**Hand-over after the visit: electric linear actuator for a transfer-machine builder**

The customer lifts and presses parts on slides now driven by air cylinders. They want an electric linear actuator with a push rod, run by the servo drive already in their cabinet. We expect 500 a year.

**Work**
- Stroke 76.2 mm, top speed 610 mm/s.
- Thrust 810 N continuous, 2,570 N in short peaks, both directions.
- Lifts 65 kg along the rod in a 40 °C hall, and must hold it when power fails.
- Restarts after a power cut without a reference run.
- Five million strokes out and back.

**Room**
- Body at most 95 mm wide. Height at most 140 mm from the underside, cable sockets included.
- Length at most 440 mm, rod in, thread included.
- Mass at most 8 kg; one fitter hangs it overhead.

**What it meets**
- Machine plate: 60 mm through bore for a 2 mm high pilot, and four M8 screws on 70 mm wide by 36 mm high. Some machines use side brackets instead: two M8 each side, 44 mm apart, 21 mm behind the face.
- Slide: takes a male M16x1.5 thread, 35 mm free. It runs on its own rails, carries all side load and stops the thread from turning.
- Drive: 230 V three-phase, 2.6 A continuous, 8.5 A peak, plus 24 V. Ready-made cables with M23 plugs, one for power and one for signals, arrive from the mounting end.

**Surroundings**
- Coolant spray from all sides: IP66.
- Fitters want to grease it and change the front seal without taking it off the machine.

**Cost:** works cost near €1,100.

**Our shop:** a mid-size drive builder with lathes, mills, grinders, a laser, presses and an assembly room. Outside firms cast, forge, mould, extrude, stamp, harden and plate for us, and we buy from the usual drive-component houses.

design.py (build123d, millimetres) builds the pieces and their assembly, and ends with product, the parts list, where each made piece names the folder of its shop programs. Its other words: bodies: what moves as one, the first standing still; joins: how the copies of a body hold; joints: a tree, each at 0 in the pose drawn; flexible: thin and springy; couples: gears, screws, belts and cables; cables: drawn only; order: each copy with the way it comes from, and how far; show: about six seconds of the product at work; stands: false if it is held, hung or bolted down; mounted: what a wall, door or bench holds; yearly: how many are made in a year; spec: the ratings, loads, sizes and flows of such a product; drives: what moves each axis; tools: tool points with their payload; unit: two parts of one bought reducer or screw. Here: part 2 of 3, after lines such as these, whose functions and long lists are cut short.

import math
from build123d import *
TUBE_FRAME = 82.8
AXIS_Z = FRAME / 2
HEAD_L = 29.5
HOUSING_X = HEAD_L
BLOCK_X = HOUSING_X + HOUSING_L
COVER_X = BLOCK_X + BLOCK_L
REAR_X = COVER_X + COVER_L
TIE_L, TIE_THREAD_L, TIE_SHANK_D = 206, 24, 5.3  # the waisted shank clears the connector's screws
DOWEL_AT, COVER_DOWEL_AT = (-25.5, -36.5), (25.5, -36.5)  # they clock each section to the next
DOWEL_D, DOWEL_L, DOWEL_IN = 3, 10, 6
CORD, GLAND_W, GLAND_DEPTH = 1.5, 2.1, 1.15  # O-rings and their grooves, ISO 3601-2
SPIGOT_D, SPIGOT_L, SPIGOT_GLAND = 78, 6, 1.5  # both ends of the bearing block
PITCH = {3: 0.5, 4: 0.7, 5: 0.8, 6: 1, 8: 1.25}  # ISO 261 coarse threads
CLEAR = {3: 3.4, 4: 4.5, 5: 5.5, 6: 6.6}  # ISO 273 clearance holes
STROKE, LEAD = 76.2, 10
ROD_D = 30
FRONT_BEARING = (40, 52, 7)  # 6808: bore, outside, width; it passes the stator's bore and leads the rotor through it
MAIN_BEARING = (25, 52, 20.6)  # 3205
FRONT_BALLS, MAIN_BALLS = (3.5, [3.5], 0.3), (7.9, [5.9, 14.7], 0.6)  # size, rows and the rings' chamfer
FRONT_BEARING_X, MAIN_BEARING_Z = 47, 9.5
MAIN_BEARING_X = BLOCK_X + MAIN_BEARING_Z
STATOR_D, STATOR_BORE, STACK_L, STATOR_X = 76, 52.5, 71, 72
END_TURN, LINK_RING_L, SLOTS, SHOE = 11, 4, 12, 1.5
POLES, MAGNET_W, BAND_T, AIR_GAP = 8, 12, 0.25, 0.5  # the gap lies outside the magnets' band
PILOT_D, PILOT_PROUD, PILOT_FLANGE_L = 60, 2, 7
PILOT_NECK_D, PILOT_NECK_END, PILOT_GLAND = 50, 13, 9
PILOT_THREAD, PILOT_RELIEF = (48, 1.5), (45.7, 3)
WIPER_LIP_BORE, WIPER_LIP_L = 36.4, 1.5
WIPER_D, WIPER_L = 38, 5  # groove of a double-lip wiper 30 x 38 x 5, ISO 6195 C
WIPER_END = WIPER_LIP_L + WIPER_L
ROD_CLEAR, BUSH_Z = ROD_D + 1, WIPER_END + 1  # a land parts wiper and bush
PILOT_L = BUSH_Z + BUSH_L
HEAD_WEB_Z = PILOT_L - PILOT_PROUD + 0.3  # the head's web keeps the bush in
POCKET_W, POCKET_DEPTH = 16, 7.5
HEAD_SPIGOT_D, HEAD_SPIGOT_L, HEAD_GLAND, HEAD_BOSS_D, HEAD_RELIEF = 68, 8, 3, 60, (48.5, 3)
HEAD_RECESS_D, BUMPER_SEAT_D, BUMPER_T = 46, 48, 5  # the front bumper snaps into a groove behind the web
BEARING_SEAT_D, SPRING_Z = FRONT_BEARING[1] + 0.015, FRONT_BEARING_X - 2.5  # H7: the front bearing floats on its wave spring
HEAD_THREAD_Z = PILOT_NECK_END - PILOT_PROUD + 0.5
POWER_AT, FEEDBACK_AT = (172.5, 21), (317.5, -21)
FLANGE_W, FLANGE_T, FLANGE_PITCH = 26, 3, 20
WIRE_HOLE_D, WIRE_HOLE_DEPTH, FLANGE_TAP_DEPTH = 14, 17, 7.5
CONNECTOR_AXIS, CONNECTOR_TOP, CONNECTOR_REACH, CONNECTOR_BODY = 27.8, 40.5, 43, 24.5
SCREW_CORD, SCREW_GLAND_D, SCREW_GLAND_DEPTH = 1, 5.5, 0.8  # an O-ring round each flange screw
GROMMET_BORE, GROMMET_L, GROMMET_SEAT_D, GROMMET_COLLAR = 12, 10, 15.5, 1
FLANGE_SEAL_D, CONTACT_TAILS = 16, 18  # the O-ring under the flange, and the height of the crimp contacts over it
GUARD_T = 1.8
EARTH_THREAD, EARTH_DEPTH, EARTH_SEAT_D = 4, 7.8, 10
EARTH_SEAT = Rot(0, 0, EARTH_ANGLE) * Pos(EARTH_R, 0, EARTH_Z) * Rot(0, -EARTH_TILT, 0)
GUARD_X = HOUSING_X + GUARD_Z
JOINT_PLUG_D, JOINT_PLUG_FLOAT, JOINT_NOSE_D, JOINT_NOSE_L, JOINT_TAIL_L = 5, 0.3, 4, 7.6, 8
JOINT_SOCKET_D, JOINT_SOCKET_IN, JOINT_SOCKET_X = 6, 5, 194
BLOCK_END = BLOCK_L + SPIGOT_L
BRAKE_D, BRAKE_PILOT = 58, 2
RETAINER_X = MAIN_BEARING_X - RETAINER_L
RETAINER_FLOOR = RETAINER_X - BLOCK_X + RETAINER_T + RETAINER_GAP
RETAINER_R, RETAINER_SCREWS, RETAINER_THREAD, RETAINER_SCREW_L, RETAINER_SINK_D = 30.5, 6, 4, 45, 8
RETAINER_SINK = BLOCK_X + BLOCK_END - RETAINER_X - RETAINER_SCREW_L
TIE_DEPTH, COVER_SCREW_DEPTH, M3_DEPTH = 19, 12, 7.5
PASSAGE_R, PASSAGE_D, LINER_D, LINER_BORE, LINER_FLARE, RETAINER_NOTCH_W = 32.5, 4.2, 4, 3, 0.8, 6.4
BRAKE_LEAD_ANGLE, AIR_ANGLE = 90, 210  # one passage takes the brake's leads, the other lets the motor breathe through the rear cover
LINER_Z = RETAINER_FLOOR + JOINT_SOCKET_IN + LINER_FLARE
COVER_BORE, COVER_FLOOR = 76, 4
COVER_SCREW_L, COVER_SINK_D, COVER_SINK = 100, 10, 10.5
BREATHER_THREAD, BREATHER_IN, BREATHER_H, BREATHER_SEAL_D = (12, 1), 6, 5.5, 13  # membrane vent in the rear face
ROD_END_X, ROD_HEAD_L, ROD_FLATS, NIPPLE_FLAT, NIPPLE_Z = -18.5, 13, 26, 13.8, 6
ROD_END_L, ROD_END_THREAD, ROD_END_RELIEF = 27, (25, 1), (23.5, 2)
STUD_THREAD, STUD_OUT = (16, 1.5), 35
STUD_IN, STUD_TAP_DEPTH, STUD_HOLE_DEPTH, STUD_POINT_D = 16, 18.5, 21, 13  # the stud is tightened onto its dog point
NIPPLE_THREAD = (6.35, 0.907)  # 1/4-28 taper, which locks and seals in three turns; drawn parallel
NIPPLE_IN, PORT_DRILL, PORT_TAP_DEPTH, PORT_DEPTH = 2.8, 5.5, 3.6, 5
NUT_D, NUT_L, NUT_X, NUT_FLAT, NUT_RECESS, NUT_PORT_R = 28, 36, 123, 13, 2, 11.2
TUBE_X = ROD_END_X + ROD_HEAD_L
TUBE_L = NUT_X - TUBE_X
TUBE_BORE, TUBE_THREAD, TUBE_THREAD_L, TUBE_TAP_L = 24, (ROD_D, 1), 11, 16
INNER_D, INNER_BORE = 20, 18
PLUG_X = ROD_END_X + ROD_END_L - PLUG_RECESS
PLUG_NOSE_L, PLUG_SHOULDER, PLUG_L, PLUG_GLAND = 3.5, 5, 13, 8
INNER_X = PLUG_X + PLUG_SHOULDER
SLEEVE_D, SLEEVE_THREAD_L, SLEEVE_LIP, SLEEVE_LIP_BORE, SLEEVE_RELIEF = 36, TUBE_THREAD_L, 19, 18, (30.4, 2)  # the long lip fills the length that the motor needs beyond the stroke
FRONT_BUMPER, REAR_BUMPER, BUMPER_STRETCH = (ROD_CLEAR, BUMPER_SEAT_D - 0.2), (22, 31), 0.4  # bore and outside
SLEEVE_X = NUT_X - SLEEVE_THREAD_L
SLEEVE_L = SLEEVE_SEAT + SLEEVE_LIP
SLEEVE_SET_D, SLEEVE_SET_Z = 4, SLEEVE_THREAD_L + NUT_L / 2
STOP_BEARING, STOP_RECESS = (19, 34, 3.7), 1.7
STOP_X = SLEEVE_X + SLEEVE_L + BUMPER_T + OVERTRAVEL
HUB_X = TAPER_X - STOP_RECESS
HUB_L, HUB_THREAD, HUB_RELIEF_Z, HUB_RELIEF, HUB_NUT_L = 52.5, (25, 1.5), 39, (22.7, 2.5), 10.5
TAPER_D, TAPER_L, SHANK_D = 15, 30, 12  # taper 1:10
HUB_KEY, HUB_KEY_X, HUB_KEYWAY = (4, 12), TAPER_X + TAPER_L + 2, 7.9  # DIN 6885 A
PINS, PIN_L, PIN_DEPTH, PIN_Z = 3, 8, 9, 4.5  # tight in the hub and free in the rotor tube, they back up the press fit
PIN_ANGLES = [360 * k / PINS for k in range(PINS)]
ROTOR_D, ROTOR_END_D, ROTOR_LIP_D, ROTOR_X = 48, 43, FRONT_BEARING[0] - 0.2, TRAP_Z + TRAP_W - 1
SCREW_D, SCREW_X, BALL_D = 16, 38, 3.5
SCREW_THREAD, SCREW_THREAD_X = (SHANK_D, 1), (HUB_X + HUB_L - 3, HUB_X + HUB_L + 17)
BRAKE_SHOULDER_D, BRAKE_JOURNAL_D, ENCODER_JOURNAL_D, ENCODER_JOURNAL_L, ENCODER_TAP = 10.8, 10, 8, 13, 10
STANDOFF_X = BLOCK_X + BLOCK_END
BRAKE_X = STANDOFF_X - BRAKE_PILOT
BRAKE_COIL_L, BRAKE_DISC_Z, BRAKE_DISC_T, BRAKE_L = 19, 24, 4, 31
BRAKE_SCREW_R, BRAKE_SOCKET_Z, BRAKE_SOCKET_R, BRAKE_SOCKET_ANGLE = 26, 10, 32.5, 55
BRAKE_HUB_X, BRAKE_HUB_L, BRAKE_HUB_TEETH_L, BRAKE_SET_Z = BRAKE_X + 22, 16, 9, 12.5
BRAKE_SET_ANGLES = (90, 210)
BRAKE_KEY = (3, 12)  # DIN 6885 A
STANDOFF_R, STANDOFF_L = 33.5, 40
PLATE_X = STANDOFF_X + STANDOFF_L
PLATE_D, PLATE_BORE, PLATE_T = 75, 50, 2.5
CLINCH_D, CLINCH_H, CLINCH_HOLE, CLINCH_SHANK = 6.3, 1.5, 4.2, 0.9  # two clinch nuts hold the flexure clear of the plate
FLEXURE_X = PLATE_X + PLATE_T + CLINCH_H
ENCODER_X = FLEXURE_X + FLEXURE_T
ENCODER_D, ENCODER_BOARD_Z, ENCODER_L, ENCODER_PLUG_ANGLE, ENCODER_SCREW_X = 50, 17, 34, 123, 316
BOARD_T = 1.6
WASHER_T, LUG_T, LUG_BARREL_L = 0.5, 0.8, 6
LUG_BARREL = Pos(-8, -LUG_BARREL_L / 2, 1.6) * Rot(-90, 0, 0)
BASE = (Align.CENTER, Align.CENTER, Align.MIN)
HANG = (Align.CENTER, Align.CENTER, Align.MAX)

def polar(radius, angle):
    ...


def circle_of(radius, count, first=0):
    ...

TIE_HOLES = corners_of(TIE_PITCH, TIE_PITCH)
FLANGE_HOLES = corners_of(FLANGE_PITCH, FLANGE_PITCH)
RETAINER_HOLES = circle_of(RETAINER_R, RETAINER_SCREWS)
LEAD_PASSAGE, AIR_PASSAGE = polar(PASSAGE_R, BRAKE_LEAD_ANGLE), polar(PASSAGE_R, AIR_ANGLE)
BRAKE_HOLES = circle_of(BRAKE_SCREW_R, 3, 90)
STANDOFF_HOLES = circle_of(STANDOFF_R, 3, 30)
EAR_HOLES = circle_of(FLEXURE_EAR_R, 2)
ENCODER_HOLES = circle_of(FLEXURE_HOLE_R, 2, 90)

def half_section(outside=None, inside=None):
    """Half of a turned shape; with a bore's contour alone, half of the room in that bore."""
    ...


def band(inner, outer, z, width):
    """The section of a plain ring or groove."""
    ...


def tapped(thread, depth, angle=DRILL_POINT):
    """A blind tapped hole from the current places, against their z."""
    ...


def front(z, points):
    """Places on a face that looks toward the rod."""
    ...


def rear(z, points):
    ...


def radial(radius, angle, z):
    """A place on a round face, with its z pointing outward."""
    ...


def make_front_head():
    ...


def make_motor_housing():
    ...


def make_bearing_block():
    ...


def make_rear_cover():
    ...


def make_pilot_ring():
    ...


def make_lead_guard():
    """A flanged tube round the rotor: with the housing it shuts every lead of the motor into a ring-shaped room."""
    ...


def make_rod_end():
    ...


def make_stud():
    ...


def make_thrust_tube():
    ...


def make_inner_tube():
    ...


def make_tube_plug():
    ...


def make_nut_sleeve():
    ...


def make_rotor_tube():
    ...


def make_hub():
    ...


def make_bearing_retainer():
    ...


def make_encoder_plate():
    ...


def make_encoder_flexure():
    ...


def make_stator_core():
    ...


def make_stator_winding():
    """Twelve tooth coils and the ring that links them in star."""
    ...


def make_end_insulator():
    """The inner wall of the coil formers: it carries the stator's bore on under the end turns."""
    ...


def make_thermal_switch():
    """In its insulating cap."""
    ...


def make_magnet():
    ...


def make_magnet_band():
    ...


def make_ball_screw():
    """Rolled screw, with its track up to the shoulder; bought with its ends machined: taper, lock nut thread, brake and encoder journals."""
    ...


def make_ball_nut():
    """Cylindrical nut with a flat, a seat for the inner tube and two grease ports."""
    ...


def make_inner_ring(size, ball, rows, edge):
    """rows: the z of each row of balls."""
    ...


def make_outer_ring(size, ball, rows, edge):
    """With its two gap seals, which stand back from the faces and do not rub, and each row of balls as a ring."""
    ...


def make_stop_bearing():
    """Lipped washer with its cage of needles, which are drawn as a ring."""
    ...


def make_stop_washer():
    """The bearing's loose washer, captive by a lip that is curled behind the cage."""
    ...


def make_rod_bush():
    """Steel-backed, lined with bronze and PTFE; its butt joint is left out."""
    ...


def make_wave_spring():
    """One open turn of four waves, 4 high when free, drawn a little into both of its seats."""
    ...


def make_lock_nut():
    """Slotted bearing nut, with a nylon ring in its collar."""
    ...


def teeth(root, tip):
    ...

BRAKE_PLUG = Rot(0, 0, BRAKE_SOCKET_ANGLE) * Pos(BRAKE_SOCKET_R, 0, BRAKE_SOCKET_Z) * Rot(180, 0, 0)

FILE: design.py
def make_brake_body():
    """Coil body with its socket, armature, three spacers and end plate."""
    with BuildPart() as brake:
        revolve(half_section([(BRAKE_D, 0, 0.3), (BRAKE_D, BRAKE_COIL_L)], [(24, 0), (24, BRAKE_COIL_L)]), Axis.Z)
        revolve(band(26, BRAKE_D, BRAKE_COIL_L + 0.3, BRAKE_DISC_Z - BRAKE_COIL_L - 0.3), Axis.Z)
        revolve(band(26, BRAKE_D, BRAKE_DISC_Z + BRAKE_DISC_T, BRAKE_L - BRAKE_DISC_Z - BRAKE_DISC_T), Axis.Z)
        with rear(BRAKE_COIL_L, circle_of(BRAKE_SCREW_R, 3, 30)):
            Cylinder(2.5, BRAKE_L - BRAKE_COIL_L, align=BASE)
        with BuildSketch(Plane.XY.offset(BRAKE_COIL_L)):
            with PolarLocations(BRAKE_SCREW_R + 3, 3, 90):
                SlotCenterToCenter(6, 7)
        extrude(amount=BRAKE_L, mode=Mode.SUBTRACT)
        with rear(BRAKE_COIL_L, BRAKE_HOLES):
            Hole(CLEAR[3] / 2)
        with Locations(BRAKE_PLUG * Pos(-0.6, 0, 0)):
            Box(7.2, 9, 6.5, align=BASE)
        socket(BRAKE_PLUG, 7, 4)
    return brake.part


def make_brake_disc():
    with BuildPart() as disc:
        Cylinder(21.5, BRAKE_DISC_T, align=BASE)
        extrude(teeth(9.6, 11.6), amount=BRAKE_DISC_T, mode=Mode.SUBTRACT)
    return disc.part


def make_brake_hub():
    """Its teeth are bevelled at the rear, to lead the disc on."""
    with BuildPart() as hub:
        extrude(teeth(9.5, 11.5), amount=BRAKE_HUB_TEETH_L)
        revolve(half_section([(24, 0), (24, BRAKE_HUB_TEETH_L, 2.5)]), Axis.Z, mode=Mode.INTERSECT)
        Cylinder(9.4, BRAKE_HUB_L, align=BASE)
        Cylinder(BRAKE_JOURNAL_D / 2 + 0.01, BRAKE_HUB_L, align=BASE, mode=Mode.SUBTRACT)
        Box(6.4, BRAKE_KEY[0], BRAKE_HUB_L, align=(Align.MIN, Align.CENTER, Align.MIN), mode=Mode.SUBTRACT)
        with Locations(*[radial(0, angle, BRAKE_SET_Z) for angle in BRAKE_SET_ANGLES]):
            Cylinder(2, 10, align=BASE, mode=Mode.SUBTRACT)
    return hub.part


def plug_nose(width, height):
    """A plug's nose, keyed by two cut corners."""
    h, w = height / 2, width / 2
    return Face(Wire.make_polygon([(-h, -w), (h - 1, -w), (h, 1 - w), (h, w - 1), (h - 1, w), (-h, w)]))


def plug_barbs(width):
    """The section of the two latches on a plug's nose."""
    w = width / 2
    return Plane.YZ * Face(Wire.make_polygon([(-w - 0.35, 2.6), (w + 0.35, 2.6), (w - 0.1, 3.8), (0.1 - w, 3.8)]))


def make_plug(width, height):
    """Two slits make latch arms of its nose's sides."""
    with BuildPart() as plug:
        extrude(plug_nose(width - 0.06, height - 0.06), amount=4)
        extrude(plug_barbs(width), amount=0.35, both=True)
        with GridLocations(0, width - 1.7, 1, 2):
            Box(height, 0.5, 4, align=BASE, mode=Mode.SUBTRACT)
        Box(height + 1, width + 1, 4, align=HANG)
    return plug.part


def socket(place, width, height):
    """Cuts the room for a plug's nose and its latches."""
    extrude(place * plug_nose(width, height), amount=4, mode=Mode.SUBTRACT)
    extrude(place * Pos(0, 0, -0.05) * plug_barbs(width + 0.1), amount=0.45, both=True, mode=Mode.SUBTRACT)


ENCODER_PLUG = radial(ENCODER_D / 2 - 3, ENCODER_PLUG_ANGLE, ENCODER_BOARD_Z + BOARD_T + 2.5) * Rot(180, 0, 0)


def make_encoder_body():
    with BuildPart() as body:
        revolve(half_section([(ENCODER_D, 1.7, 0.5), (ENCODER_D, ENCODER_BOARD_Z)], [(14.04, 1.7), (14.04, 11), (ENCODER_D - 6, 11), (ENCODER_D - 6, ENCODER_BOARD_Z)]), Axis.Z)
        with rear(0, ENCODER_HOLES):
            Cylinder(3.5, 1.7, align=BASE)
        with front(0, ENCODER_HOLES):
            tapped(3, M3_DEPTH)
    return body.part


def make_encoder_shaft():
    """Blind hollow shaft with the code disc."""
    disc, seat = ENCODER_X - PLATE_X + 13, ENCODER_SCREW_X - PLATE_X
    with BuildPart() as shaft:
        revolve(half_section([(14, 0, 0.3), (14, disc), (40, disc), (40, disc + 1), (14, disc + 1), (14, seat + 4)],
                             [(ENCODER_JOURNAL_D + 0.02, 0), (ENCODER_JOURNAL_D + 0.02, ENCODER_JOURNAL_L + 2), (4.3, ENCODER_JOURNAL_L + 2), (4.3, seat), (7.6, seat), (7.6, seat + 4)]), Axis.Z)
    return shaft.part


def make_encoder_board():
    """The encoder's own board: pick-up under it; converter, turn counter, line driver and keyed socket on top."""
    with BuildPart() as board:
        revolve(band(16, ENCODER_D - 3, ENCODER_BOARD_Z, BOARD_T), Axis.Z)
        with Locations((0, -16, ENCODER_BOARD_Z)):
            Box(8, 6, 2, align=HANG)
        for angle, size in ((20, (9, 9, 1.6)), (215, (6, 10, 1.7)), (270, (5, 6, 1.7)), (320, (4, 7, 3))):
            with Locations(Rot(0, 0, angle) * Pos(15.5, 0, ENCODER_BOARD_Z + BOARD_T)):
                Box(*size, align=BASE)
        with Locations(ENCODER_PLUG):
            Box(5, 13, 6, align=BASE)
        socket(ENCODER_PLUG, 11, 3)
    return board.part


def make_encoder_cap():
    with BuildPart() as cap:
        revolve(half_section([(ENCODER_D, ENCODER_BOARD_Z), (ENCODER_D, ENCODER_L, 1)], [(ENCODER_D - 3, ENCODER_BOARD_Z), (ENCODER_D - 3, ENCODER_L - 1.5), (9, ENCODER_L - 1.5), (9, ENCODER_L)]), Axis.Z)
        with Locations(ENCODER_PLUG):
            Box(5.2, 13.4, 10, mode=Mode.SUBTRACT)
    return cap.part


def make_connector(pins, recess):
    """M23 right-angle receptacle on its flange; it opens toward -x. pins: (y, z, diameter); recess: how far their tips stand back."""
    barrel_d, mouth_d, mouth_l, body_d, neck_d, rib_w, rib_blend = 23, 19, 17, 25, 24, 11.6, 2
    along = Plane.YZ.offset(-CONNECTOR_REACH).shift_origin((-CONNECTOR_REACH, 0, CONNECTOR_AXIS))
    barrel_l = CONNECTOR_REACH - CONNECTOR_BODY
    with BuildPart() as connector:
        with BuildSketch(along.offset(barrel_l)) as section:
            Circle(body_d / 2)
            Rectangle(rib_w, CONNECTOR_TOP - CONNECTOR_AXIS, align=(Align.CENTER, Align.MIN))
            fillet(section.vertices().group_by(Axis.Y)[-2], rib_blend)
        extrude(amount=CONNECTOR_BODY + body_d)
        with BuildSketch():
            Circle(body_d / 2 + 0.1)
            Rectangle(CONNECTOR_BODY, body_d + 0.2, align=(Align.MAX, Align.CENTER))
        extrude(amount=CONNECTOR_TOP, mode=Mode.INTERSECT)
        Cylinder(neck_d / 2, CONNECTOR_AXIS, align=BASE)
        with BuildSketch():
            RectangleRounded(FLANGE_W, FLANGE_W, (FLANGE_W - FLANGE_PITCH) / 2)
        extrude(amount=FLANGE_T)
        revolve(along * half_section([(barrel_d, 0, 0.8), (barrel_d, barrel_l - 1.5, 0.5), (barrel_d - 2, barrel_l - 1.5), (barrel_d - 2, barrel_l)]), Axis(along.origin, along.z_dir))
        with rear(FLANGE_T, FLANGE_HOLES):
            Cylinder(2.85, CONNECTOR_TOP, align=BASE, mode=Mode.SUBTRACT)
            Hole(3.2 / 2)
        Cylinder(WIRE_HOLE_D / 2, CONTACT_TAILS, align=BASE, mode=Mode.SUBTRACT)
        revolve(band(FLANGE_SEAL_D, FLANGE_SEAL_D + 2 * GLAND_W, 0, GLAND_DEPTH), Axis.Z, mode=Mode.SUBTRACT)
        with BuildSketch(along):
            Circle(mouth_d / 2)
            with Locations((0, mouth_d / 2)):
                Rectangle(2, 1.6, mode=Mode.SUBTRACT)
        extrude(amount=mouth_l, mode=Mode.SUBTRACT)
        with BuildSketch(along.offset(recess)):
            for y, z, d in pins:
                with Locations((y, z)):
                    Circle(d / 2)
        extrude(amount=mouth_l - recess)
    return connector.part


POWER_PINS = [(*polar(5.5, a), 2) for a in (5, 60, 120, 175)] + [(0, 0, 1)] + [(*polar(6, a), 1) for a in (220, 253, 287, 320)]
FEEDBACK_PINS = [(*p, 1) for p in circle_of(6.6, 11, 270) + circle_of(3.4, 5, 90) + [(0, 0)]]


def make_grease_nipple():
    with BuildPart() as nipple:
        revolve(half_section([(NIPPLE_THREAD[0], -NIPPLE_IN, 0.4), (NIPPLE_THREAD[0], 0), (7.5, 0), (7.5, 3.8), (5, 4.6), (5, 5.6), (6.6, 6.8), (6.6, 7.8), (5.6, 9.4), (4, 10.2)],
                             [(2.5, -NIPPLE_IN), (2.5, 8), (1.5, 9), (1.5, 10.2)]), Axis.Z)
        with BuildSketch(Plane.XY.offset(1.2)):
            RegularPolygon(9 / 2, 6, major_radius=False)
            Circle(2, mode=Mode.SUBTRACT)
        extrude(amount=2.6)
        with Locations((0, 0, 8.9)):
            Sphere(1.1)
    return nipple.part


def make_wiper():
    """The outer lip scrapes; the inner one, freed by a groove, seals."""
    with BuildPart() as wiper:
        revolve(half_section([(31.5, -1.2), (34.8, -0.6), (34.8, WIPER_LIP_L), (WIPER_D, WIPER_LIP_L), (WIPER_D + 1, WIPER_LIP_L + 1), (WIPER_D + 1, WIPER_END - 1), (WIPER_D, WIPER_END)],
                             [(ROD_D - 0.8, -1.2), (ROD_D + 1, 2), (ROD_D + 1, 3), (ROD_D - 0.8, WIPER_END - 0.7), (ROD_D + 0.6, WIPER_END)]), Axis.Z)
        revolve(band(ROD_D + 2.6, ROD_D + 5, WIPER_END - 2.5, 2.5), Axis.Z, mode=Mode.SUBTRACT)
    return wiper.part


def make_bumper(size):
    with BuildPart() as bumper:
        revolve(band(*size, 0, BUMPER_T), Axis.Z)
    return bumper.part


def make_breather():
    """Hexagon body with an O-ring groove; its cap covers the membrane, which is drawn as a wall."""
    with BuildPart() as breather:
        add(make_hexagon(19, 3))
        revolve(half_section([(BREATHER_THREAD[0], -BREATHER_IN, 0.6), (BREATHER_THREAD[0], 3), (16, 3), (16, BREATHER_H, 0.8)]), Axis.Z)
        revolve(band(BREATHER_SEAL_D, BREATHER_SEAL_D + 2 * GLAND_W, 0, GLAND_DEPTH), Axis.Z, mode=Mode.SUBTRACT)
        with rear(2.5, [(0, 0)]):
            Cylinder(3.5, BREATHER_IN + 2.5, align=HANG, mode=Mode.SUBTRACT)
        with Locations((0, 0, 3)):
            with PolarLocations(8, 6, 30):
                Box(3, 3, 1, align=BASE, mode=Mode.SUBTRACT)
    return breather.part


def joint_nose(d):
    """Round, and keyed by a flat."""
    with BuildSketch() as nose:
        Circle(d / 2)
        with Locations((0, 0.4 * d)):
            Rectangle(d, d, align=(Align.CENTER, Align.MIN), mode=Mode.SUBTRACT)
    return nose.sketch


def make_joint_plug():
    """Two ears hold it in the guard's flange, where it floats."""
    r, ear_z = JOINT_PLUG_D / 2, -GUARD_T - 0.1
    ear = Plane.XZ * Face(Wire.make_polygon([(r - 0.7, -JOINT_TAIL_L), (r - 0.2, -JOINT_TAIL_L), (r + 0.6, ear_z), (r + 0.1, ear_z)]))
    with BuildPart() as plug:
        extrude(joint_nose(JOINT_NOSE_D), amount=JOINT_NOSE_L)
        revolve(half_section([(JOINT_PLUG_D, -JOINT_TAIL_L, 0.4), (JOINT_PLUG_D, 0), (JOINT_PLUG_D + 1.4, 0), (JOINT_PLUG_D + 1.4, 1)]), Axis.Z)
        with Locations((0, 0, 1 - JOINT_TAIL_L)):
            with PolarLocations(r, 2):
                Box(1.6, JOINT_PLUG_D, JOINT_TAIL_L - GUARD_T - 0.6, align=BASE, mode=Mode.SUBTRACT)
        for angle in (0, 180):
            extrude(Rot(0, 0, angle) * ear, amount=0.6, both=True)
    return plug.part


def make_joint_socket():
    """A funnel finds the plug as the housing goes home; its ribbed tail is drawn plain."""
    length = BLOCK_X + RETAINER_FLOOR + JOINT_SOCKET_IN - JOINT_SOCKET_X
    with BuildPart() as socket:
        revolve(half_section([(JOINT_SOCKET_D + 0.08, 0), (JOINT_SOCKET_D + 0.08, length, 0.4)]), Axis.Z)
        extrude(joint_nose(JOINT_NOSE_D + 0.1), amount=4.5, mode=Mode.SUBTRACT)
        Cone(JOINT_NOSE_D / 2 + 0.7, JOINT_NOSE_D / 2 - 0.5, 1.5, align=BASE, mode=Mode.SUBTRACT)
    return socket.part


def make_lead_bush():
    """Lines the wire passage through the block; the smaller flare folds in on its way and opens behind it."""
    end = BLOCK_END - LINER_Z
    with BuildPart() as bush:
        revolve(half_section([(LINER_D + 1.5, -LINER_FLARE), (LINER_D + 1.5, 0), (LINER_D, 0), (LINER_D, end + 0.1), (PASSAGE_D + 0.7, end + 0.1), (LINER_D, end + 1.2)],
                             [(LINER_BORE, -LINER_FLARE), (LINER_BORE, end + 1.2)]), Axis.Z)
    return bush.part


def make_grommet():
    """Lines the wire hole under a connector, whose flange holds its collar down."""
    collar, body = GROMMET_SEAT_D - 0.2, WIRE_HOLE_D - 0.2
    with BuildPart() as grommet:
        revolve(half_section([(body, -GROMMET_L, 0.2), (body, -GROMMET_COLLAR), (collar, -GROMMET_COLLAR), (collar, -0.1)],
                             [(GROMMET_BORE, -GROMMET_L, 0.4), (GROMMET_BORE, -0.1, 0.4)]), Axis.Z)
    return grommet.part


def make_earth_lug():
    with BuildPart() as lug:
        with BuildSketch():
            Circle(4)
            Rectangle(8, LUG_BARREL_L - 1, align=(Align.MAX, Align.CENTER))
            Circle(4.3 / 2, mode=Mode.SUBTRACT)
        extrude(amount=LUG_T)
        with Locations(LUG_BARREL):
            Cylinder(1.6, LUG_BARREL_L, align=BASE)
    return lug.part


# ================================================================ standard parts
def make_cap_screw(d, length):
    head, socket = {3: (5.5, 2.5), 4: (7, 3), 5: (8.5, 4)}[d]
    with BuildPart() as screw:
        revolve(half_section([(d, -length, 0.12 * d), (d, 0), (head, 0), (head, d, 0.08 * d)]), Axis.Z)
        with BuildSketch(Plane.XY.offset(d)):
            RegularPolygon(socket / 2, 6, major_radius=False)
        extrude(amount=-0.55 * d, mode=Mode.SUBTRACT)
    return screw.part


def make_set_screw(d, length):
    with BuildPart() as screw:
        revolve(half_section([(d, -length, 0.12 * d), (d, 0)]), Axis.Z)
        with BuildSketch():
            RegularPolygon(d / 4, 6, major_radius=False)
        extrude(amount=-0.39 * length, mode=Mode.SUBTRACT)
    return screw.part


def make_hexagon(flats, height):
    with BuildPart() as hexagon:
        with BuildSketch():
            RegularPolygon(flats / 2, 6, major_radius=False)
        extrude(amount=height)
        revolve(half_section([(flats, 0), (1.2 * flats, 0.07 * flats), (1.2 * flats, height - 0.07 * flats), (flats, height)]), Axis.Z, mode=Mode.INTERSECT)
    return hexagon.part


def make_tie_bolt():
    with BuildPart() as bolt:
        add(make_hexagon(10, 4))
        revolve(half_section([(6, -TIE_L, 0.6), (6, TIE_THREAD_L - TIE_L), (TIE_SHANK_D, TIE_THREAD_L + 1 - TIE_L), (TIE_SHANK_D, -4), (6, -3), (6, 0)]), Axis.Z)
    return bolt.part


def make_screw_nut():
    with BuildPart() as nut:
        add(make_hexagon(18, 10.8))
        revolve(half_section([(16.9, 10.8), (14.4, 14.4)]), Axis.Z)
        Hole(SCREW_THREAD[0] / 2)
    return nut.part


def make_toothed_washer():
    with BuildPart() as washer:
        revolve(band(4.3, 8, 0, WASHER_T), Axis.Z)
        with PolarLocations(4, 8):
            Box(1.6, 1, WASHER_T, align=BASE, mode=Mode.SUBTRACT)
    return washer.part


def make_clinch_nut():
    with BuildPart() as nut:
        revolve(half_section([(CLINCH_HOLE, -CLINCH_SHANK), (CLINCH_HOLE, 0), (CLINCH_D, 0), (CLINCH_D, CLINCH_H)], [(3, -CLINCH_SHANK), (3, CLINCH_H)]), Axis.Z)
    return nut.part


def make_standoff():
    with BuildPart() as standoff:
        add(make_hexagon(5.5, STANDOFF_L))
        revolve(half_section([(3, -6, 0.4), (3, 0)]), Axis.Z)
        with rear(STANDOFF_L, [(0, 0)]):
            tapped(3, M3_DEPTH)
    return standoff.part


def make_dowel(length):
    with BuildPart() as dowel:
        revolve(half_section([(DOWEL_D, 0, 0.3), (DOWEL_D, length, 0.3)]), Axis.Z)
    return dowel.part


def make_key(size):
    with BuildPart() as key:
        with BuildSketch():
            SlotOverall(size[1], size[0])
        extrude(amount=size[0])
    return key.part


def make_o_ring(mean_d, cord=CORD):
    """As it lies in its groove."""
    with BuildPart() as ring:
        Torus(mean_d / 2, cord / 2)
    return ring.part


# ================================================================ assembly
def at(x, u=0, v=0):
    """The place of a piece whose z = 0 lies x behind the mounting face, u and v off the axis."""
    return Location(Plane(origin=(x, u, AXIS_Z + v), x_dir=(0, 1, 0), z_dir=(1, 0, 0)))


FORWARD = Rot(180, 0, 0)
TOP_Z = AXIS_Z + TUBE_FRAME / 2
CONNECTOR_SCREWS = [(x + u, y + v) for x, y in (POWER_AT, FEEDBACK_AT) for u, v in FLANGE_HOLES]
LINK_RING_X = STATOR_X + STACK_L + END_TURN + LINK_RING_L
LUG_AT = at(HOUSING_X) * EARTH_SEAT
BRAKE_PLUG_AT = at(BRAKE_X) * BRAKE_PLUG
JOINT_PLUG_AT = at(GUARD_X + GUARD_T, *LEAD_PASSAGE)
SWITCH_AT = at(LINK_RING_X) * Rot(0, 0, 150) * Pos(32.5, 0, 0)

if __name__ == "__main__":
    m3x4, m3x8, retainer_screw = make_cap_screw(3, 4), make_cap_screw(3, 8), make_cap_screw(RETAINER_THREAD, RETAINER_SCREW_L)
    brake_screw, cover_screw, tie_bolt = make_cap_screw(3, 25), make_cap_screw(5, COVER_SCREW_L), make_tie_bolt()
    dowel, pin, magnet, standoff, brake_set_screw = make_dowel(DOWEL_L), make_dowel(PIN_L), make_magnet(), make_standoff(), make_set_screw(4, 4)
    block_seal, connector_seal = make_o_ring(SPIGOT_D - GLAND_DEPTH), make_o_ring(FLANGE_SEAL_D + CORD)
    screw_seal, grommet, insulator, clinch_nut = make_o_ring(3 + SCREW_CORD, SCREW_CORD), make_grommet(), make_end_insulator(), make_clinch_nut()
    assembly = Compound(children=[
        at(0) * make_front_head(),  # Front head-1
        at(HOUSING_X) * make_motor_housing(),  # Motor housing-1
        at(BLOCK_X) * make_bearing_block(),  # Bearing block-1
        at(COVER_X) * make_rear_cover(),  # Rear cover-1
        *[at(POCKET_DEPTH, *p) * Rot(0, 0, 90) * FORWARD * tie_bolt for p in TIE_HOLES],  # Tie bolt
        *[at(REAR_X - COVER_SINK, *p) * cover_screw for p in TIE_HOLES],  # Cover screw
        *[at(x, *DOWEL_AT) * dowel for x in (HEAD_L - DOWEL_IN, BLOCK_X + DOWEL_IN - DOWEL_L)],  # Dowel
        at(COVER_X - DOWEL_IN, *COVER_DOWEL_AT) * dowel,  # Dowel-3
        at(HEAD_L + HEAD_GLAND + GLAND_W / 2) * make_o_ring(HEAD_SPIGOT_D - GLAND_DEPTH),  # Head seal-1
        *[at(x) * block_seal for x in (BLOCK_X - SPIGOT_GLAND - GLAND_W / 2, COVER_X + SPIGOT_GLAND + GLAND_W / 2)],  # Block seal
        at(-PILOT_PROUD) * make_pilot_ring(),  # Pilot ring-1
        at(PILOT_GLAND - PILOT_PROUD + GLAND_W / 2) * make_o_ring(PILOT_NECK_D - GLAND_DEPTH),  # Pilot seal-1
        at(-PILOT_PROUD) * make_wiper(),  # Wiper-1
        at(BUSH_Z - PILOT_PROUD) * make_rod_bush(),  # Rod bush-1
        at(STATOR_X) * make_stator_core(),  # Stator core-1
        at(STATOR_X) * make_stator_winding(),  # Stator winding-1
        at(STATOR_X) * FORWARD * insulator,  # End insulator-1
        at(STATOR_X + STACK_L) * insulator,  # End insulator-2
        SWITCH_AT * make_thermal_switch(),  # Thermal switch-1
        at(GUARD_X) * make_lead_guard(),  # Lead guard-1
        JOINT_PLUG_AT * make_joint_plug(),  # Joint plug-1
        at(JOINT_SOCKET_X, *LEAD_PASSAGE) * make_joint_socket(),  # Joint socket-1
        at(SPRING_Z) * make_wave_spring(),  # Wave spring-1
        at(FRONT_BEARING_X) * make_outer_ring(FRONT_BEARING, *FRONT_BALLS),  # Front bearing outer-1
        at(FRONT_BEARING_X) * make_inner_ring(FRONT_BEARING, *FRONT_BALLS),  # Front bearing inner-1
        at(MAIN_BEARING_X) * make_outer_ring(MAIN_BEARING, *MAIN_BALLS),  # Main bearing outer-1
        at(MAIN_BEARING_X) * make_inner_ring(MAIN_BEARING, *MAIN_BALLS),  # Main bearing inner-1
        at(RETAINER_X) * make_bearing_retainer(),  # Bearing retainer-1
        *[at(STANDOFF_X - RETAINER_SINK, *p) * retainer_screw for p in RETAINER_HOLES],  # Retainer screw
        at(BLOCK_X + LINER_Z, *LEAD_PASSAGE) * make_lead_bush(),  # Cable bush-1
        LUG_AT * make_earth_lug(),  # Earth lug-1
        LUG_AT * Pos(0, 0, LUG_T) * make_toothed_washer(),  # Earth washer-1
        LUG_AT * Pos(0, 0, LUG_T + WASHER_T) * make_cap_screw(EARTH_THREAD, 8),  # Earth screw-1
        at(ROTOR_X) * make_rotor_tube(),  # Rotor tube-1
        *[at(STATOR_X) * Rot(0, 0, 360 * k / POLES) * magnet for k in range(POLES)],  # Magnet
        at(STATOR_X) * make_magnet_band(),  # Magnet band-1
        at(HUB_X) * make_hub(),  # Hub-1
        at(STOP_X) * make_stop_bearing(),  # Stop bearing-1
        at(STOP_X) * make_stop_washer(),  # Stop washer-1
        *[at(HUB_X) * radial(ROTOR_END_D / 2 - PIN_L, a, PIN_Z) * pin for a in PIN_ANGLES],  # Hub pin
        at(MAIN_BEARING_X + MAIN_BEARING[2]) * make_lock_nut(),  # Hub lock nut-1
        at(SCREW_X) * make_ball_screw(),  # Ball screw-1
        at(HUB_KEY_X) * radial(SHANK_D / 2 - 0.6 * HUB_KEY[0], 0, HUB_KEY[1] / 2) * make_key(HUB_KEY),  # Hub key-1
        at(HUB_X + HUB_L) * make_screw_nut(),  # Screw lock nut-1
        at(NUT_X) * make_ball_nut(),  # Ball nut-1
        at(SLEEVE_X) * make_nut_sleeve(),  # Nut sleeve-1
        at(SLEEVE_X) * radial(NUT_FLAT + 5, 90, SLEEVE_SET_Z) * make_set_screw(SLEEVE_SET_D, 5),  # Sleeve set screw-1
        at(HEAD_L) * make_bumper(FRONT_BUMPER),  # Front bumper-1
        at(SLEEVE_X + SLEEVE_L) * make_bumper(REAR_BUMPER),  # Rear bumper-1
        at(TUBE_X) * make_thrust_tube(),  # Thrust tube-1
        at(INNER_X) * make_inner_tube(),  # Inner tube-1
        at(PLUG_X) * make_tube_plug(),  # Tube plug-1
        at(PLUG_X + PLUG_GLAND + GLAND_W / 2) * make_o_ring(INNER_BORE - GLAND_DEPTH),  # Plug seal-1
        at(ROD_END_X) * make_rod_end(),  # Rod end-1
        at(ROD_END_X - STUD_OUT) * make_stud(),  # Stud-1
        at(ROD_END_X) * radial(NIPPLE_FLAT, 90, NIPPLE_Z) * make_grease_nipple(),  # Grease nipple-1
        at(BRAKE_X) * make_brake_body(),  # Brake body-1
        at(BRAKE_X + BRAKE_DISC_Z) * make_brake_disc(),  # Brake disc-1
        *[at(BRAKE_X + BRAKE_COIL_L, *p) * brake_screw for p in BRAKE_HOLES],  # Brake screw
        at(BRAKE_HUB_X) * make_brake_hub(),  # Brake hub-1
        at(BRAKE_HUB_X + 1) * radial(BRAKE_JOURNAL_D / 2 - 0.6 * BRAKE_KEY[0], 0, BRAKE_KEY[1] / 2) * make_key(BRAKE_KEY),  # Brake key-1
        *[at(BRAKE_HUB_X) * radial(BRAKE_JOURNAL_D / 2 + 4, a, BRAKE_SET_Z) * brake_set_screw for a in BRAKE_SET_ANGLES],  # Brake set screw
        BRAKE_PLUG_AT * make_plug(7, 4),  # Brake plug-1
        *[at(STANDOFF_X, *p) * standoff for p in STANDOFF_HOLES],  # Standoff
        at(PLATE_X) * make_encoder_plate(),  # Encoder plate-1
        *[at(PLATE_X + PLATE_T, *p) * clinch_nut for p in EAR_HOLES],  # Clinch nut
        *[at(PLATE_X + PLATE_T, *p) * m3x8 for p in STANDOFF_HOLES],  # Plate screw
        at(FLEXURE_X) * make_encoder_flexure(),  # Encoder flexure-1
        *[at(FLEXURE_X, *p) * FORWARD * m3x4 for p in ENCODER_HOLES],  # Flexure screw
        *[at(ENCODER_X, *p) * m3x4 for p in EAR_HOLES],  # Flexure screw
        at(ENCODER_X) * make_encoder_body(),  # Encoder body-1
        at(PLATE_X) * make_encoder_shaft(),  # Encoder shaft-1
        at(ENCODER_X) * make_encoder_board(),  # Encoder board-1
        at(ENCODER_X) * make_encoder_cap(),  # Encoder cap-1
        at(ENCODER_SCREW_X) * make_cap_screw(4, 16),  # Encoder screw-1
        at(ENCODER_X) * ENCODER_PLUG * make_plug(11, 3),  # Encoder plug-1
        at(REAR_X) * make_breather(),  # Breather-1
        at(REAR_X + GLAND_DEPTH / 2) * make_o_ring(BREATHER_SEAL_D + CORD),  # Breather seal-1
        Pos(*POWER_AT, TOP_Z) * make_connector(POWER_PINS, 1),  # Power connector-1
        Pos(*FEEDBACK_AT, TOP_Z) * make_connector(FEEDBACK_PINS, 8),  # Feedback connector-1

        *[Pos(*c, TOP_Z + GLAND_DEPTH / 2) * connector_seal for c in (POWER_AT, FEEDBACK_AT)],  # Connector seal
        *[Pos(*c, TOP_Z) * grommet for c in (POWER_AT, FEEDBACK_AT)],  # Grommet
        *[Pos(*p, TOP_Z - SCREW_GLAND_DEPTH / 2) * screw_seal for p in CONNECTOR_SCREWS],  # Screw seal
        *[Pos(*p, TOP_Z + FLANGE_T) * m3x8 for p in CONNECTOR_SCREWS],  # Connector screw
    ])


def thread(male, size, start, end):
    """A thread of size (diameter, pitch) along z, or between two points."""
    start, end = [(0, 0, p) if isinstance(p, (int, float)) else p for p in (start, end)]
    return {"male": male, "d": size[0], "pitch": size[1], "from": start, "to": end}


def copies(name, count, first=1):
    return [f"{name}-{k}" for k in range(first, first + count)]


def put(what, way=None, travel=None):
    step = {"put": [what] if isinstance(what, str) else what}
    return step | {"from": way, "travel": travel} if way else step


def outward(angle):
    return [0, *polar(1, angle)]


def ring_point(x, radius, angle):
    u, v = polar(radius, angle)
    return [x, u, AXIS_Z + v]


def lead(d, colour, *points):
    return {"d": d, "finish": f"{colour} plastic", "through": [["frame", list(p), list(way)] for p, way in points]}


def up_into(connector, dx, dy):
    """A lead's way up through the wire hole to its contact."""
    x, y = connector[0] + dx, connector[1] + dy
    return ([x, y, TOP_Z - GROMMET_L + 2], UP), ([x, y, TOP_Z + CONTACT_TAILS], UP)


def service_loop(start_x, end_x, radius):
    """Most of a turn round the encoder: slack enough to draw the rear cover off with its connector wired."""
    first, last = 45, -180
    slope = (end_x - start_x) / (radius * math.radians(first - last))
    return [(ring_point(start_x + slope * radius * math.radians(first - angle), radius, angle), [slope, *polar(1, angle - 90)]) for angle in range(first, last - 1, -45)]


def round_guard(x, radius, *angles):
    """A lead's way round the guard's tube, through these angles."""
    way = math.copysign(90, angles[-1] - angles[0])
    return [(ring_point(x, radius, angle), outward(angle + way)) for angle in angles]


def from_part(place):
    """Where a lead leaves a part, along that place's z."""
    return tuple(place.position), tuple(Plane(place).z_dir)


def mount_connector(name, k):
    """Its leads are latched in through the grommet, then drawn back from the section's open end."""
    return [put(f"Grommet-{k + 1}", UP, 20), put(copies("Screw seal", 4, 4 * k + 1), UP, 10), put(f"Connector seal-{k + 1}", UP, 10), put(name, UP, 20),
            put(copies("Connector screw", 4, 4 * k + 1), UP, 55)]


LOOP_X = REAR_X - COVER_FLOOR - 3.5
FRONT, REAR, UP = [-1, 0, 0], [1, 0, 0], [0, 0, 1]
BODY_GREY, CONNECTOR_GREY, BRIGHT_ZINC = "#9c9c9c anodised aluminium", "#969696 paint", "#d2d2d2 zinc steel"
MOTOR = (f"frameless brushless servo motor kit, stator {STATOR_D} x {STATOR_BORE} x {STACK_L}, {POLES} NdFeB magnets and their band, 230 V, "
         "1.68 N m at 2.6 A from stall to 3660 rpm, peak 5.2 N m at 8 A")
BALL_SCREW = "ball screw 16 x 10 with cylindrical nut 28 x 36, C 5.4 kN, ends machined"
BRAKE = "spring-applied holding brake 4 N m, 24 V 0.43 A, with varistor"
ENCODER = "multi-turn absolute encoder 50 mm, 1024 sin/cos, 4096 turns, 7 to 12 V 80 mA"
FRONT_BEARING_NAME = "deep groove ball bearing 6808-2RZ 40 x 52 x 7, non-contact seals"
MAIN_BEARING_NAME = "double-row angular contact ball bearing 3205-2Z 25 x 52 x 20.6, C 21 kN"
STOP_BEARING_NAME = "unitised needle thrust bearing 19 x 34 x 3.7, both washers captive, greased"
M3 = (3, PITCH[3])

product = {
    "name": "Integrated servo electric cylinder, 83 mm frame, 76 mm stroke",
    "yearly": 500,
    "pieces": {
        "Front head": {"folder": "front_head", "material": "aluminium 6061-T6", "finish": BODY_GREY, "threads": [thread(False, PILOT_THREAD, HEAD_THREAD_Z, HEAD_WEB_Z - HEAD_RELIEF[1])]},
        "Motor housing": {"folder": "motor_housing", "material": "aluminium 6063-T6", "finish": BODY_GREY},
        "Bearing block": {"folder": "bearing_block", "material": "aluminium 6061-T6", "finish": BODY_GREY},
        "Rear cover": {"folder": "rear_cover", "material": "aluminium 6061-T6", "finish": BODY_GREY},
        "Pilot ring": {"folder": "pilot_ring", "material": "stainless steel 303", "finish": "#cfcfcf stainless steel", "threads": [thread(True, PILOT_THREAD, PILOT_NECK_END + PILOT_RELIEF[1], PILOT_L)]},
        "Lead guard": {"folder": "lead_guard", "material": "PBT-GF30 V0", "finish": "black plastic"},
        "Rod end": {"folder": "rod_end", "material": "alloy steel 42CrMo4", "finish": BRIGHT_ZINC,
                    "threads": [thread(True, ROD_END_THREAD, ROD_HEAD_L + ROD_END_RELIEF[1], ROD_END_L), thread(False, STUD_THREAD, 0, STUD_TAP_DEPTH)]},
        "Stud": {"folder": "stud", "material": "alloy steel 42CrMo4", "finish": BRIGHT_ZINC, "threads": [thread(True, STUD_THREAD, 0, STUD_OUT + STUD_IN)]},
        "Thrust tube": {"folder": "thrust_tube", "material": "alloy steel 42CrMo4", "finish": "chrome",
                        "threads": [thread(False, ROD_END_THREAD, 0, TUBE_TAP_L), thread(True, TUBE_THREAD, TUBE_L - TUBE_THREAD_L, TUBE_L)]},
        "Inner tube": {"folder": "inner_tube", "material": "mild steel S235", "finish": "steel"},
        "Tube plug": {"folder": "tube_plug", "material": "aluminium 6061-T6", "finish": "aluminium"},
        "Nut sleeve": {"folder": "nut_sleeve", "material": "steel C45", "finish": "blackened steel", "threads": [thread(False, TUBE_THREAD, 0, SLEEVE_THREAD_L)]},
        "Rotor tube": {"folder": "rotor_tube", "material": "structural steel S355", "finish": "steel"},
        "Hub": {"folder": "hub", "material": "alloy steel 42CrMo4", "finish": "steel"},
        "Bearing retainer": {"folder": "bearing_retainer", "material": "alloy steel 42CrMo4", "finish": "zinc steel"},
        "Encoder plate": {"folder": "encoder_plate", "material": "aluminium 6061-T6", "finish": "aluminium"},
        "Encoder flexure": {"folder": "encoder_flexure", "material": "stainless spring steel 301", "finish": "stainless steel"},
        "Stator core": {"bought": MOTOR, "material": "electrical steel M270-35A", "finish": "blackened steel", "grams": 775},
        "Stator winding": {"bought": MOTOR, "material": "copper", "finish": "copper", "grams": 375},  # vacuum impregnated
        "End insulator": {"bought": MOTOR, "material": "PPS-GF40", "finish": "white plastic", "grams": 4},
        "Magnet": {"bought": MOTOR, "material": "steel", "finish": "nickel", "grams": 17.4},
        "Magnet band": {"bought": MOTOR, "material": "FR4", "finish": "#c9b97a plastic", "grams": 5.2},  # wound glass fibre and epoxy
        "Thermal switch": {"bought": "bimetal thermal switch 130 C, normally closed, 250 V 2.5 A, with cap and leads of reinforced insulation, tested at 4 kV", "finish": "white plastic", "grams": 2},
        "Ball screw": {"bought": BALL_SCREW, "material": "steel", "finish": "steel", "grams": 308,
                       "threads": [thread(True, SCREW_THREAD, *[x - SCREW_X for x in SCREW_THREAD_X]),
                                   thread(False, (4, PITCH[4]), PLATE_X + ENCODER_JOURNAL_L - SCREW_X, PLATE_X + ENCODER_JOURNAL_L - SCREW_X - ENCODER_TAP)]},
        "Ball nut": {"bought": BALL_SCREW, "material": "steel", "finish": "steel", "grams": 110},
        "Front bearing outer": {"bought": FRONT_BEARING_NAME, "material": "steel", "finish": "steel", "grams": 21},
        "Front bearing inner": {"bought": FRONT_BEARING_NAME, "material": "steel", "finish": "steel", "grams": 12},
        "Main bearing outer": {"bought": MAIN_BEARING_NAME, "material": "steel", "finish": "steel", "grams": 125},
        "Main bearing inner": {"bought": MAIN_BEARING_NAME, "material": "steel", "finish": "steel", "grams": 55},
        "Stop bearing": {"bought": STOP_BEARING_NAME, "material": "steel", "finish": "steel", "grams": 10},
        "Stop washer": {"bought": STOP_BEARING_NAME, "material": "steel", "finish": "steel", "grams": 4},
        "Rod bush": {"bought": "self-lubricating PTFE-lined wrapped plain bush ISO 3547, 30 x 34 x 20", "material": "steel", "finish": "tin", "grams": 30},
        "Wave spring": {"bought": "bearing preload wave spring 51.4 x 46.6 x 0.5, free height 4, 80 N at 2.5", "material": "spring steel", "finish": "blackened steel", "grams": 1.5, "flexible": True},
        "Hub lock nut": {"bought": "self-locking bearing nut GUK M25x1.5, 38 x 10.5", "material": "steel", "finish": "zinc steel", "grams": 36, "threads": [thread(False, HUB_THREAD, 0, HUB_NUT_L)]},
        "Screw lock nut": {"bought": "ISO10511 M12x1"},
        "Hub key": {"bought": "parallel key DIN 6885 A 4x4x12", "material": "steel", "finish": "steel", "grams": 1.4},
        "Brake key": {"bought": "parallel key DIN 6885 A 3x3x12", "material": "steel", "finish": "steel", "grams": 0.8},
        "Brake body": {"bought": BRAKE, "material": "steel", "finish": "zinc steel", "grams": 380},
        "Brake disc": {"bought": BRAKE, "material": "bakelite", "finish": "brown plastic", "grams": 15},  # resin-bonded friction lining
        "Brake hub": {"bought": "toothed brake hub, bore 10 with keyway", "material": "steel", "finish": "blackened steel", "grams": 28,
                      "threads": [thread(False, (4, PITCH[4]), (*polar(9.4, a), BRAKE_SET_Z), (*polar(BRAKE_JOURNAL_D / 2, a), BRAKE_SET_Z)) for a in BRAKE_SET_ANGLES]},
        "Brake plug": {"bought": "keyed, latching 2-pole crimp plug, 5 A", "finish": "white plastic", "grams": 1},
        "Joint plug": {"bought": "keyed 2-pole blind-mate crimp plug, 3 A, floating snap-in mount", "finish": "white plastic", "grams": 0.5},
        "Joint socket": {"bought": "keyed 2-pole blind-mate crimp socket, 3 A, press-in mount", "finish": "white plastic", "grams": 0.5},
        "Encoder body": {"bought": ENCODER, "material": "aluminium", "finish": "aluminium", "grams": 60, "threads": [thread(False, M3, (*p, 0), (*p, M3_DEPTH)) for p in ENCODER_HOLES]},
        "Encoder shaft": {"bought": ENCODER, "material": "stainless steel", "finish": "stainless steel", "grams": 25},
        "Encoder board": {"bought": ENCODER, "material": "FR4", "finish": "green plastic", "grams": 10},
        "Encoder cap": {"bought": ENCODER, "finish": "black plastic", "grams": 10},
        "Encoder plug": {"bought": "keyed, latching 8-pole crimp plug, 1 A", "finish": "white plastic", "grams": 1},
        "Power connector": {"bought": "M23 right-angle power connector, 9 pins, 630 V 28 A, IP67", "material": "zinc", "finish": CONNECTOR_GREY, "grams": 105},
        "Feedback connector": {"bought": "M23 right-angle signal connector, 17 pins, 125 V 3.6 A, IP67", "material": "zinc", "finish": CONNECTOR_GREY, "grams": 100},
        "Cable bush": {"bought": "insulating cable bush of PTFE tube 4 x 3, cut to length, ends flared", "material": "PTFE", "finish": "white plastic", "grams": 0.7},
        "Grommet": {"bought": "collared nylon cable bush 12 x 14 x 10", "material": "PA6", "finish": "black plastic", "grams": 0.5},
        "Earth lug": {"bought": "flag crimp ring terminal M4, 1 mm2", "material": "copper", "finish": "tin", "grams": 0.8},
        "Grease nipple": {"bought": "grease nipple 1/4-28 taper, straight, zinc plated", "material": "steel", "finish": "#969696 steel", "grams": 3, "threads": [thread(True, NIPPLE_THREAD, 0, -NIPPLE_IN)]},
        "Wiper": {"bought": "double-lip rod wiper seal ISO 6195 C, 30 x 38 x 5, polyurethane", "material": "TPU", "finish": "#c8c8c8 rubber", "grams": 3},
        "Breather": {"bought": "screw-in membrane pressure vent M12x1, IP67", "material": "PA6", "finish": "black plastic", "grams": 2, "threads": [thread(True, BREATHER_THREAD, 0, -BREATHER_IN)]},
        "Front bumper": {"bought": "bumper ring 31 x 48 x 5, polyurethane 92 Shore A", "material": "TPU", "finish": "yellow rubber", "grams": 6},
        "Rear bumper": {"bought": "bumper ring 22 x 31 x 5, polyurethane 92 Shore A", "material": "TPU", "finish": "yellow rubber", "grams": 2.3},
        "Standoff": {"bought": "hexagon standoff M3 x 40, male-female", "material": "steel", "finish": "zinc steel", "grams": 8,
                     "threads": [thread(True, M3, 0, -6), thread(False, M3, STANDOFF_L, STANDOFF_L - M3_DEPTH)]},
        "Tie bolt": {"bought": f"hexagon-head tie bolt M6 x {TIE_L}, waisted, class 10.9, zinc flake", "material": "steel", "finish": "#969696 steel", "grams": 40,
                     "threads": [thread(True, (6, PITCH[6]), TIE_THREAD_L - TIE_L, -TIE_L)]},
        "Cover screw": {"bought": f"ISO4762 M5x{COVER_SCREW_L}", "finish": "zinc steel"},
        "Retainer screw": {"bought": f"ISO4762 M{RETAINER_THREAD}x{RETAINER_SCREW_L}"},
        "Plate screw": {"bought": "ISO4762 M3x8"},
        "Clinch nut": {"bought": "CLINCH M3"},
        "Brake screw": {"bought": "ISO4762 M3x25"},
        "Connector screw": {"bought": "self-sealing socket cap screw M3 x 8, with an O-ring under its head", "material": "stainless steel", "finish": "#969696 stainless steel", "grams": 0.8,
                            "threads": [thread(True, M3, 0, -8)]},
        "Flexure screw": {"bought": "ISO4762 M3x4"},
        "Earth screw": {"bought": f"ISO4762 M{EARTH_THREAD}x8", "finish": "zinc steel"},
        "Earth washer": {"bought": "toothed lock washer DIN 6797 A 4.3", "material": "spring steel", "finish": "zinc steel", "grams": 0.1},
        "Encoder screw": {"bought": "ISO4762 M4x16"},
        "Sleeve set screw": {"bought": f"ISO4026 M{SLEEVE_SET_D}x5"},
        "Brake set screw": {"bought": "ISO4026 M4x4"},
        "Dowel": {"bought": f"ISO2338 {DOWEL_D}x{DOWEL_L}"},
        "Hub pin": {"bought": f"ISO2338 {DOWEL_D}x{PIN_L}"},
        "Head seal": {"bought": "ORING 65x1.5", "material": "rubber NBR"},
        "Block seal": {"bought": "ORING 75x1.5", "material": "rubber NBR"},
        "Pilot seal": {"bought": "ORING 47x1.5", "material": "rubber NBR"},
        "Plug seal": {"bought": "ORING 15x1.5", "material": "rubber NBR"},
        "Connector seal": {"bought": "ORING 16x1.5", "material": "rubber NBR"},
        "Screw seal": {"bought": "ORING 3x1", "material": "rubber NBR"},
        "Breather seal": {"bought": "ORING 13x1.5", "material": "rubber NBR"},
    },
    "bodies": {
        "frame": ["Front head-1"],
        "rotor": ["Rotor tube-1", *copies("Magnet", POLES), "Magnet band-1", "Hub-1", "Stop bearing-1", *copies("Hub pin", PINS), "Hub lock nut-1", "Ball screw-1", "Hub key-1", "Screw lock nut-1",
                  "Front bearing inner-1", "Main bearing inner-1", "Brake disc-1", "Brake hub-1", "Brake key-1", *copies("Brake set screw", 2), "Encoder shaft-1", "Encoder screw-1"],
        "rod": ["Thrust tube-1", "Ball nut-1", "Nut sleeve-1", "Sleeve set screw-1", "Rear bumper-1", "Inner tube-1", "Tube plug-1", "Plug seal-1",
                "Rod end-1", "Stud-1", "Grease nipple-1"],
        "stop washer": ["Stop washer-1"],
    },
    "joins": [
        ["Stator core-1", "Motor housing-1", "press"], ["Stator core-1", "Motor housing-1", "glue"],
        ["Thermal switch-1", "Stator winding-1", "glue"],  # laced to the winding and set in varnish
        ["Rod bush-1", "Pilot ring-1", "press"], ["Dowel-1", "Front head-1", "press"], ["Dowel-2", "Bearing block-1", "press"], ["Dowel-3", "Bearing block-1", "press"],
        ["Hub-1", "Rotor tube-1", "press"], *[[pin, "Hub-1", "press"] for pin in copies("Hub pin", PINS)], *[[m, "Rotor tube-1", "glue"] for m in copies("Magnet", POLES)],
        *[["Magnet band-1", m, "glue"] for m in copies("Magnet", POLES)],
        ["Front bearing inner-1", "Rotor tube-1", "press"], ["Main bearing inner-1", "Hub-1", "press"], ["Main bearing outer-1", "Bearing block-1", "press"], ["Stop bearing-1", "Hub-1", "press"],
        ["Front bumper-1", "Front head-1", "snap"], ["Rear bumper-1", "Nut sleeve-1", "press"], ["Wiper-1", "Pilot ring-1", "snap"],
        ["Cable bush-1", "Bearing block-1", "snap"], ["Joint socket-1", "Bearing block-1", "press"], ["Joint plug-1", "Lead guard-1", "snap"],
        ["Brake plug-1", "Brake body-1", "snap"], ["Encoder plug-1", "Encoder board-1", "snap"], *[[nut, "Encoder plate-1", "press"] for nut in copies("Clinch nut", 2)],
        # The rod's two threads carry the screw's reversing torque and take high-strength thread locker, which also seals them.
        # Stud, pilot ring, tie bolts (4 N m), standoffs and all screws but the earth screw take a removable one, not listed
        ["Rod end-1", "Thrust tube-1", "glue"], ["Nut sleeve-1", "Thrust tube-1", "glue"],
    ],
    "joints": [
        # The round rod has one bush and is free to turn in it: the driven machine guides the load and holds the stud against 5.2 N m at most
        {"name": "stroke", "type": "slide", "on": "frame", "moves": "rod", "at": [HEAD_L / 2, 0, AXIS_Z], "axis": FRONT, "range": [0, STROKE]},
        {"name": "motor", "type": "hinge", "on": "frame", "moves": "rotor", "at": [MAIN_BEARING_X + MAIN_BEARING[2] / 2, 0, AXIS_Z], "axis": REAR},
        {"name": "stop washer", "type": "hinge", "on": "rotor", "moves": "stop washer", "at": [STOP_X + STOP_BEARING[2] / 2, 0, AXIS_Z], "axis": REAR},
    ],
    "couples": [{"follows": "motor", "drive": "stroke", "ratio": 360 / LEAD, "between": ["Ball screw-1", "Ball nut-1"], "unit": True}],
    # The screw gives 565 N for each N m at 90%; the bearings take 0.03 N m, wiper and bush 30 N. That leaves 900 N from stall to 610 mm/s and 2890 N at the peak.
    # The rated 810 N holds up to 610 mm/s, and 270 W is the mean output over a cycle. The bumpers are for homing and creep: software limits lie inside them.
    "drives": [{"joint": "stroke", "by": ["Stator core-1", "Magnet-1"], "rated": 810, "peak": 2570, "speed": 610, "brake": True}],
    "tools": [{"on": "Stud-1", "at": [ROD_END_X - STUD_OUT, 0, AXIS_Z], "payload_kg": 65}],  # lifted along the rod, on the driven machine's guides
    # Rails, all from the servo drive in its cabinet:
    #   230 V three-phase, 2.6 A rated and a peak set to 8 A: power connector A, B, C -> three 1 mm2 leads -> stator, in star; its earth pin -> lug and screw in the motor housing.
    #   24 V 0.43 A from the drive's brake output: power connector F, G -> joint plug and socket -> two leads through the block -> brake plug; the varistor is in the brake.
    #   Thermal switch: two leads of reinforced insulation -> power connector E, H -> the drive's isolated over-temperature input.
    #   9 V 80 mA from the drive's feedback port: feedback connector -> eight-core cable (supply, sine, cosine, data) -> encoder plug.
    # Fuses, current limit and earth-fault trip are the drive's. All mains leads and their slack lie behind the lead guard; the tie bolts bond head and block to the housing.
    # The stop button acts on the drive: it takes the torque off by two channels and drops the brake supply. No lead moves in use
    "cables": [
        *[lead(2, colour, (ring_point(LINK_RING_X, 32, angle), REAR), *round_guard(POWER_AT[0] + dx, 32, 0, 20), *up_into(POWER_AT, dx, dy))
          for colour, angle, dx, dy in (("brown", -30, -4, 1), ("black", -38, -1.8, 2.5), ("blue", -46, 0.4, 3))],
        lead(2, "green", from_part(LUG_AT * LUG_BARREL * Pos(0, 0, LUG_BARREL_L)), *round_guard(POWER_AT[0] + 2.8, 32, 0, 20), *up_into(POWER_AT, 2.8, 2)),
        *[lead(1.4, "white", from_part(SWITCH_AT * Pos(0, -6.5, 2.25 + 0.8 * side) * Rot(90, 0, 0)), *round_guard(POWER_AT[0] - 2.2 + 0.8 * side, 30.5, 100, 69),
               *up_into(POWER_AT, 0.8 * side - 2.2, -1.5)) for side in (-1, 1)],
        *[lead(1.3, colour, from_part(JOINT_PLUG_AT * Pos(0.7 * side, 0, -JOINT_TAIL_L) * FORWARD), *round_guard(POWER_AT[0] + 2 + 0.7 * side, 30.5, 73, 70),
               *up_into(POWER_AT, 2 + 0.7 * side, -1.5)) for colour, side in (("red", -1), ("black", 1))],
        *[lead(1.3, colour, *[(ring_point(x, PASSAGE_R + 0.7 * side, BRAKE_LEAD_ANGLE), REAR) for x in (BLOCK_X + LINER_Z - LINER_FLARE, STANDOFF_X + 12)],
               (ring_point(STANDOFF_X + 22, PASSAGE_R + 0.7 * side, (BRAKE_LEAD_ANGLE + BRAKE_SOCKET_ANGLE) / 2), outward((BRAKE_LEAD_ANGLE + BRAKE_SOCKET_ANGLE) / 2 - 90)),
               (tuple((BRAKE_PLUG_AT * Pos(0.7 * side, 0, -4)).position), FRONT)) for colour, side in (("red", -1), ("black", 1))],
        lead(3.2, "grey", (tuple((at(ENCODER_X) * ENCODER_PLUG * Pos(0, 0, -4)).position), outward(ENCODER_PLUG_ANGLE)),
             (ring_point(LOOP_X - 11.3, 36.3, ENCODER_PLUG_ANGLE), REAR), (ring_point(LOOP_X, 35, ENCODER_PLUG_ANGLE - 18), outward(ENCODER_PLUG_ANGLE - 113)),
             *service_loop(LOOP_X - 2, FEEDBACK_AT[0] + 4, 31), *up_into(FEEDBACK_AT, 2, -1)),
    ],
    "order": [
        {"group": "hub", "steps": [put("Hub-1"), put(["Stop bearing-1", "Stop washer-1"], FRONT, 15)]},
        {"group": "rotor", "steps": [
            put("Rotor tube-1"), put("@hub", REAR, 20),
            *[put(pin, outward(angle), 15) for pin, angle in zip(copies("Hub pin", PINS), PIN_ANGLES)],
            *[put(magnet, outward(360 * k / POLES), 15) for k, magnet in enumerate(copies("Magnet", POLES))],
            put("Magnet band-1", FRONT, 111), put(["Front bearing outer-1", "Front bearing inner-1"], FRONT, 25)]},
        {"group": "plug", "steps": [put("Tube plug-1"), put("Plug seal-1", REAR, 15)]},
        {"group": "rod", "steps": [
            put(["Ball screw-1", "Ball nut-1"]), put("Nut sleeve-1", REAR, 211), put("Sleeve set screw-1", UP, 15), put("Rear bumper-1", REAR, 140),
            put("Inner tube-1", FRONT, 95), put("@plug", FRONT, 20), put("Thrust tube-1", FRONT, 125), put("Rod end-1", FRONT, 25), put("Hub key-1", outward(0), 20)]},
        {"group": "head", "steps": [put("Front head-1"), put("Dowel-1", REAR, 40), put("Head seal-1", REAR, 30), put("Front bumper-1", REAR, 35), put("Wave spring-1", REAR, 20)]},
        {"group": "guard", "steps": [put("Lead guard-1"), put("Joint plug-1", REAR, 15)]},
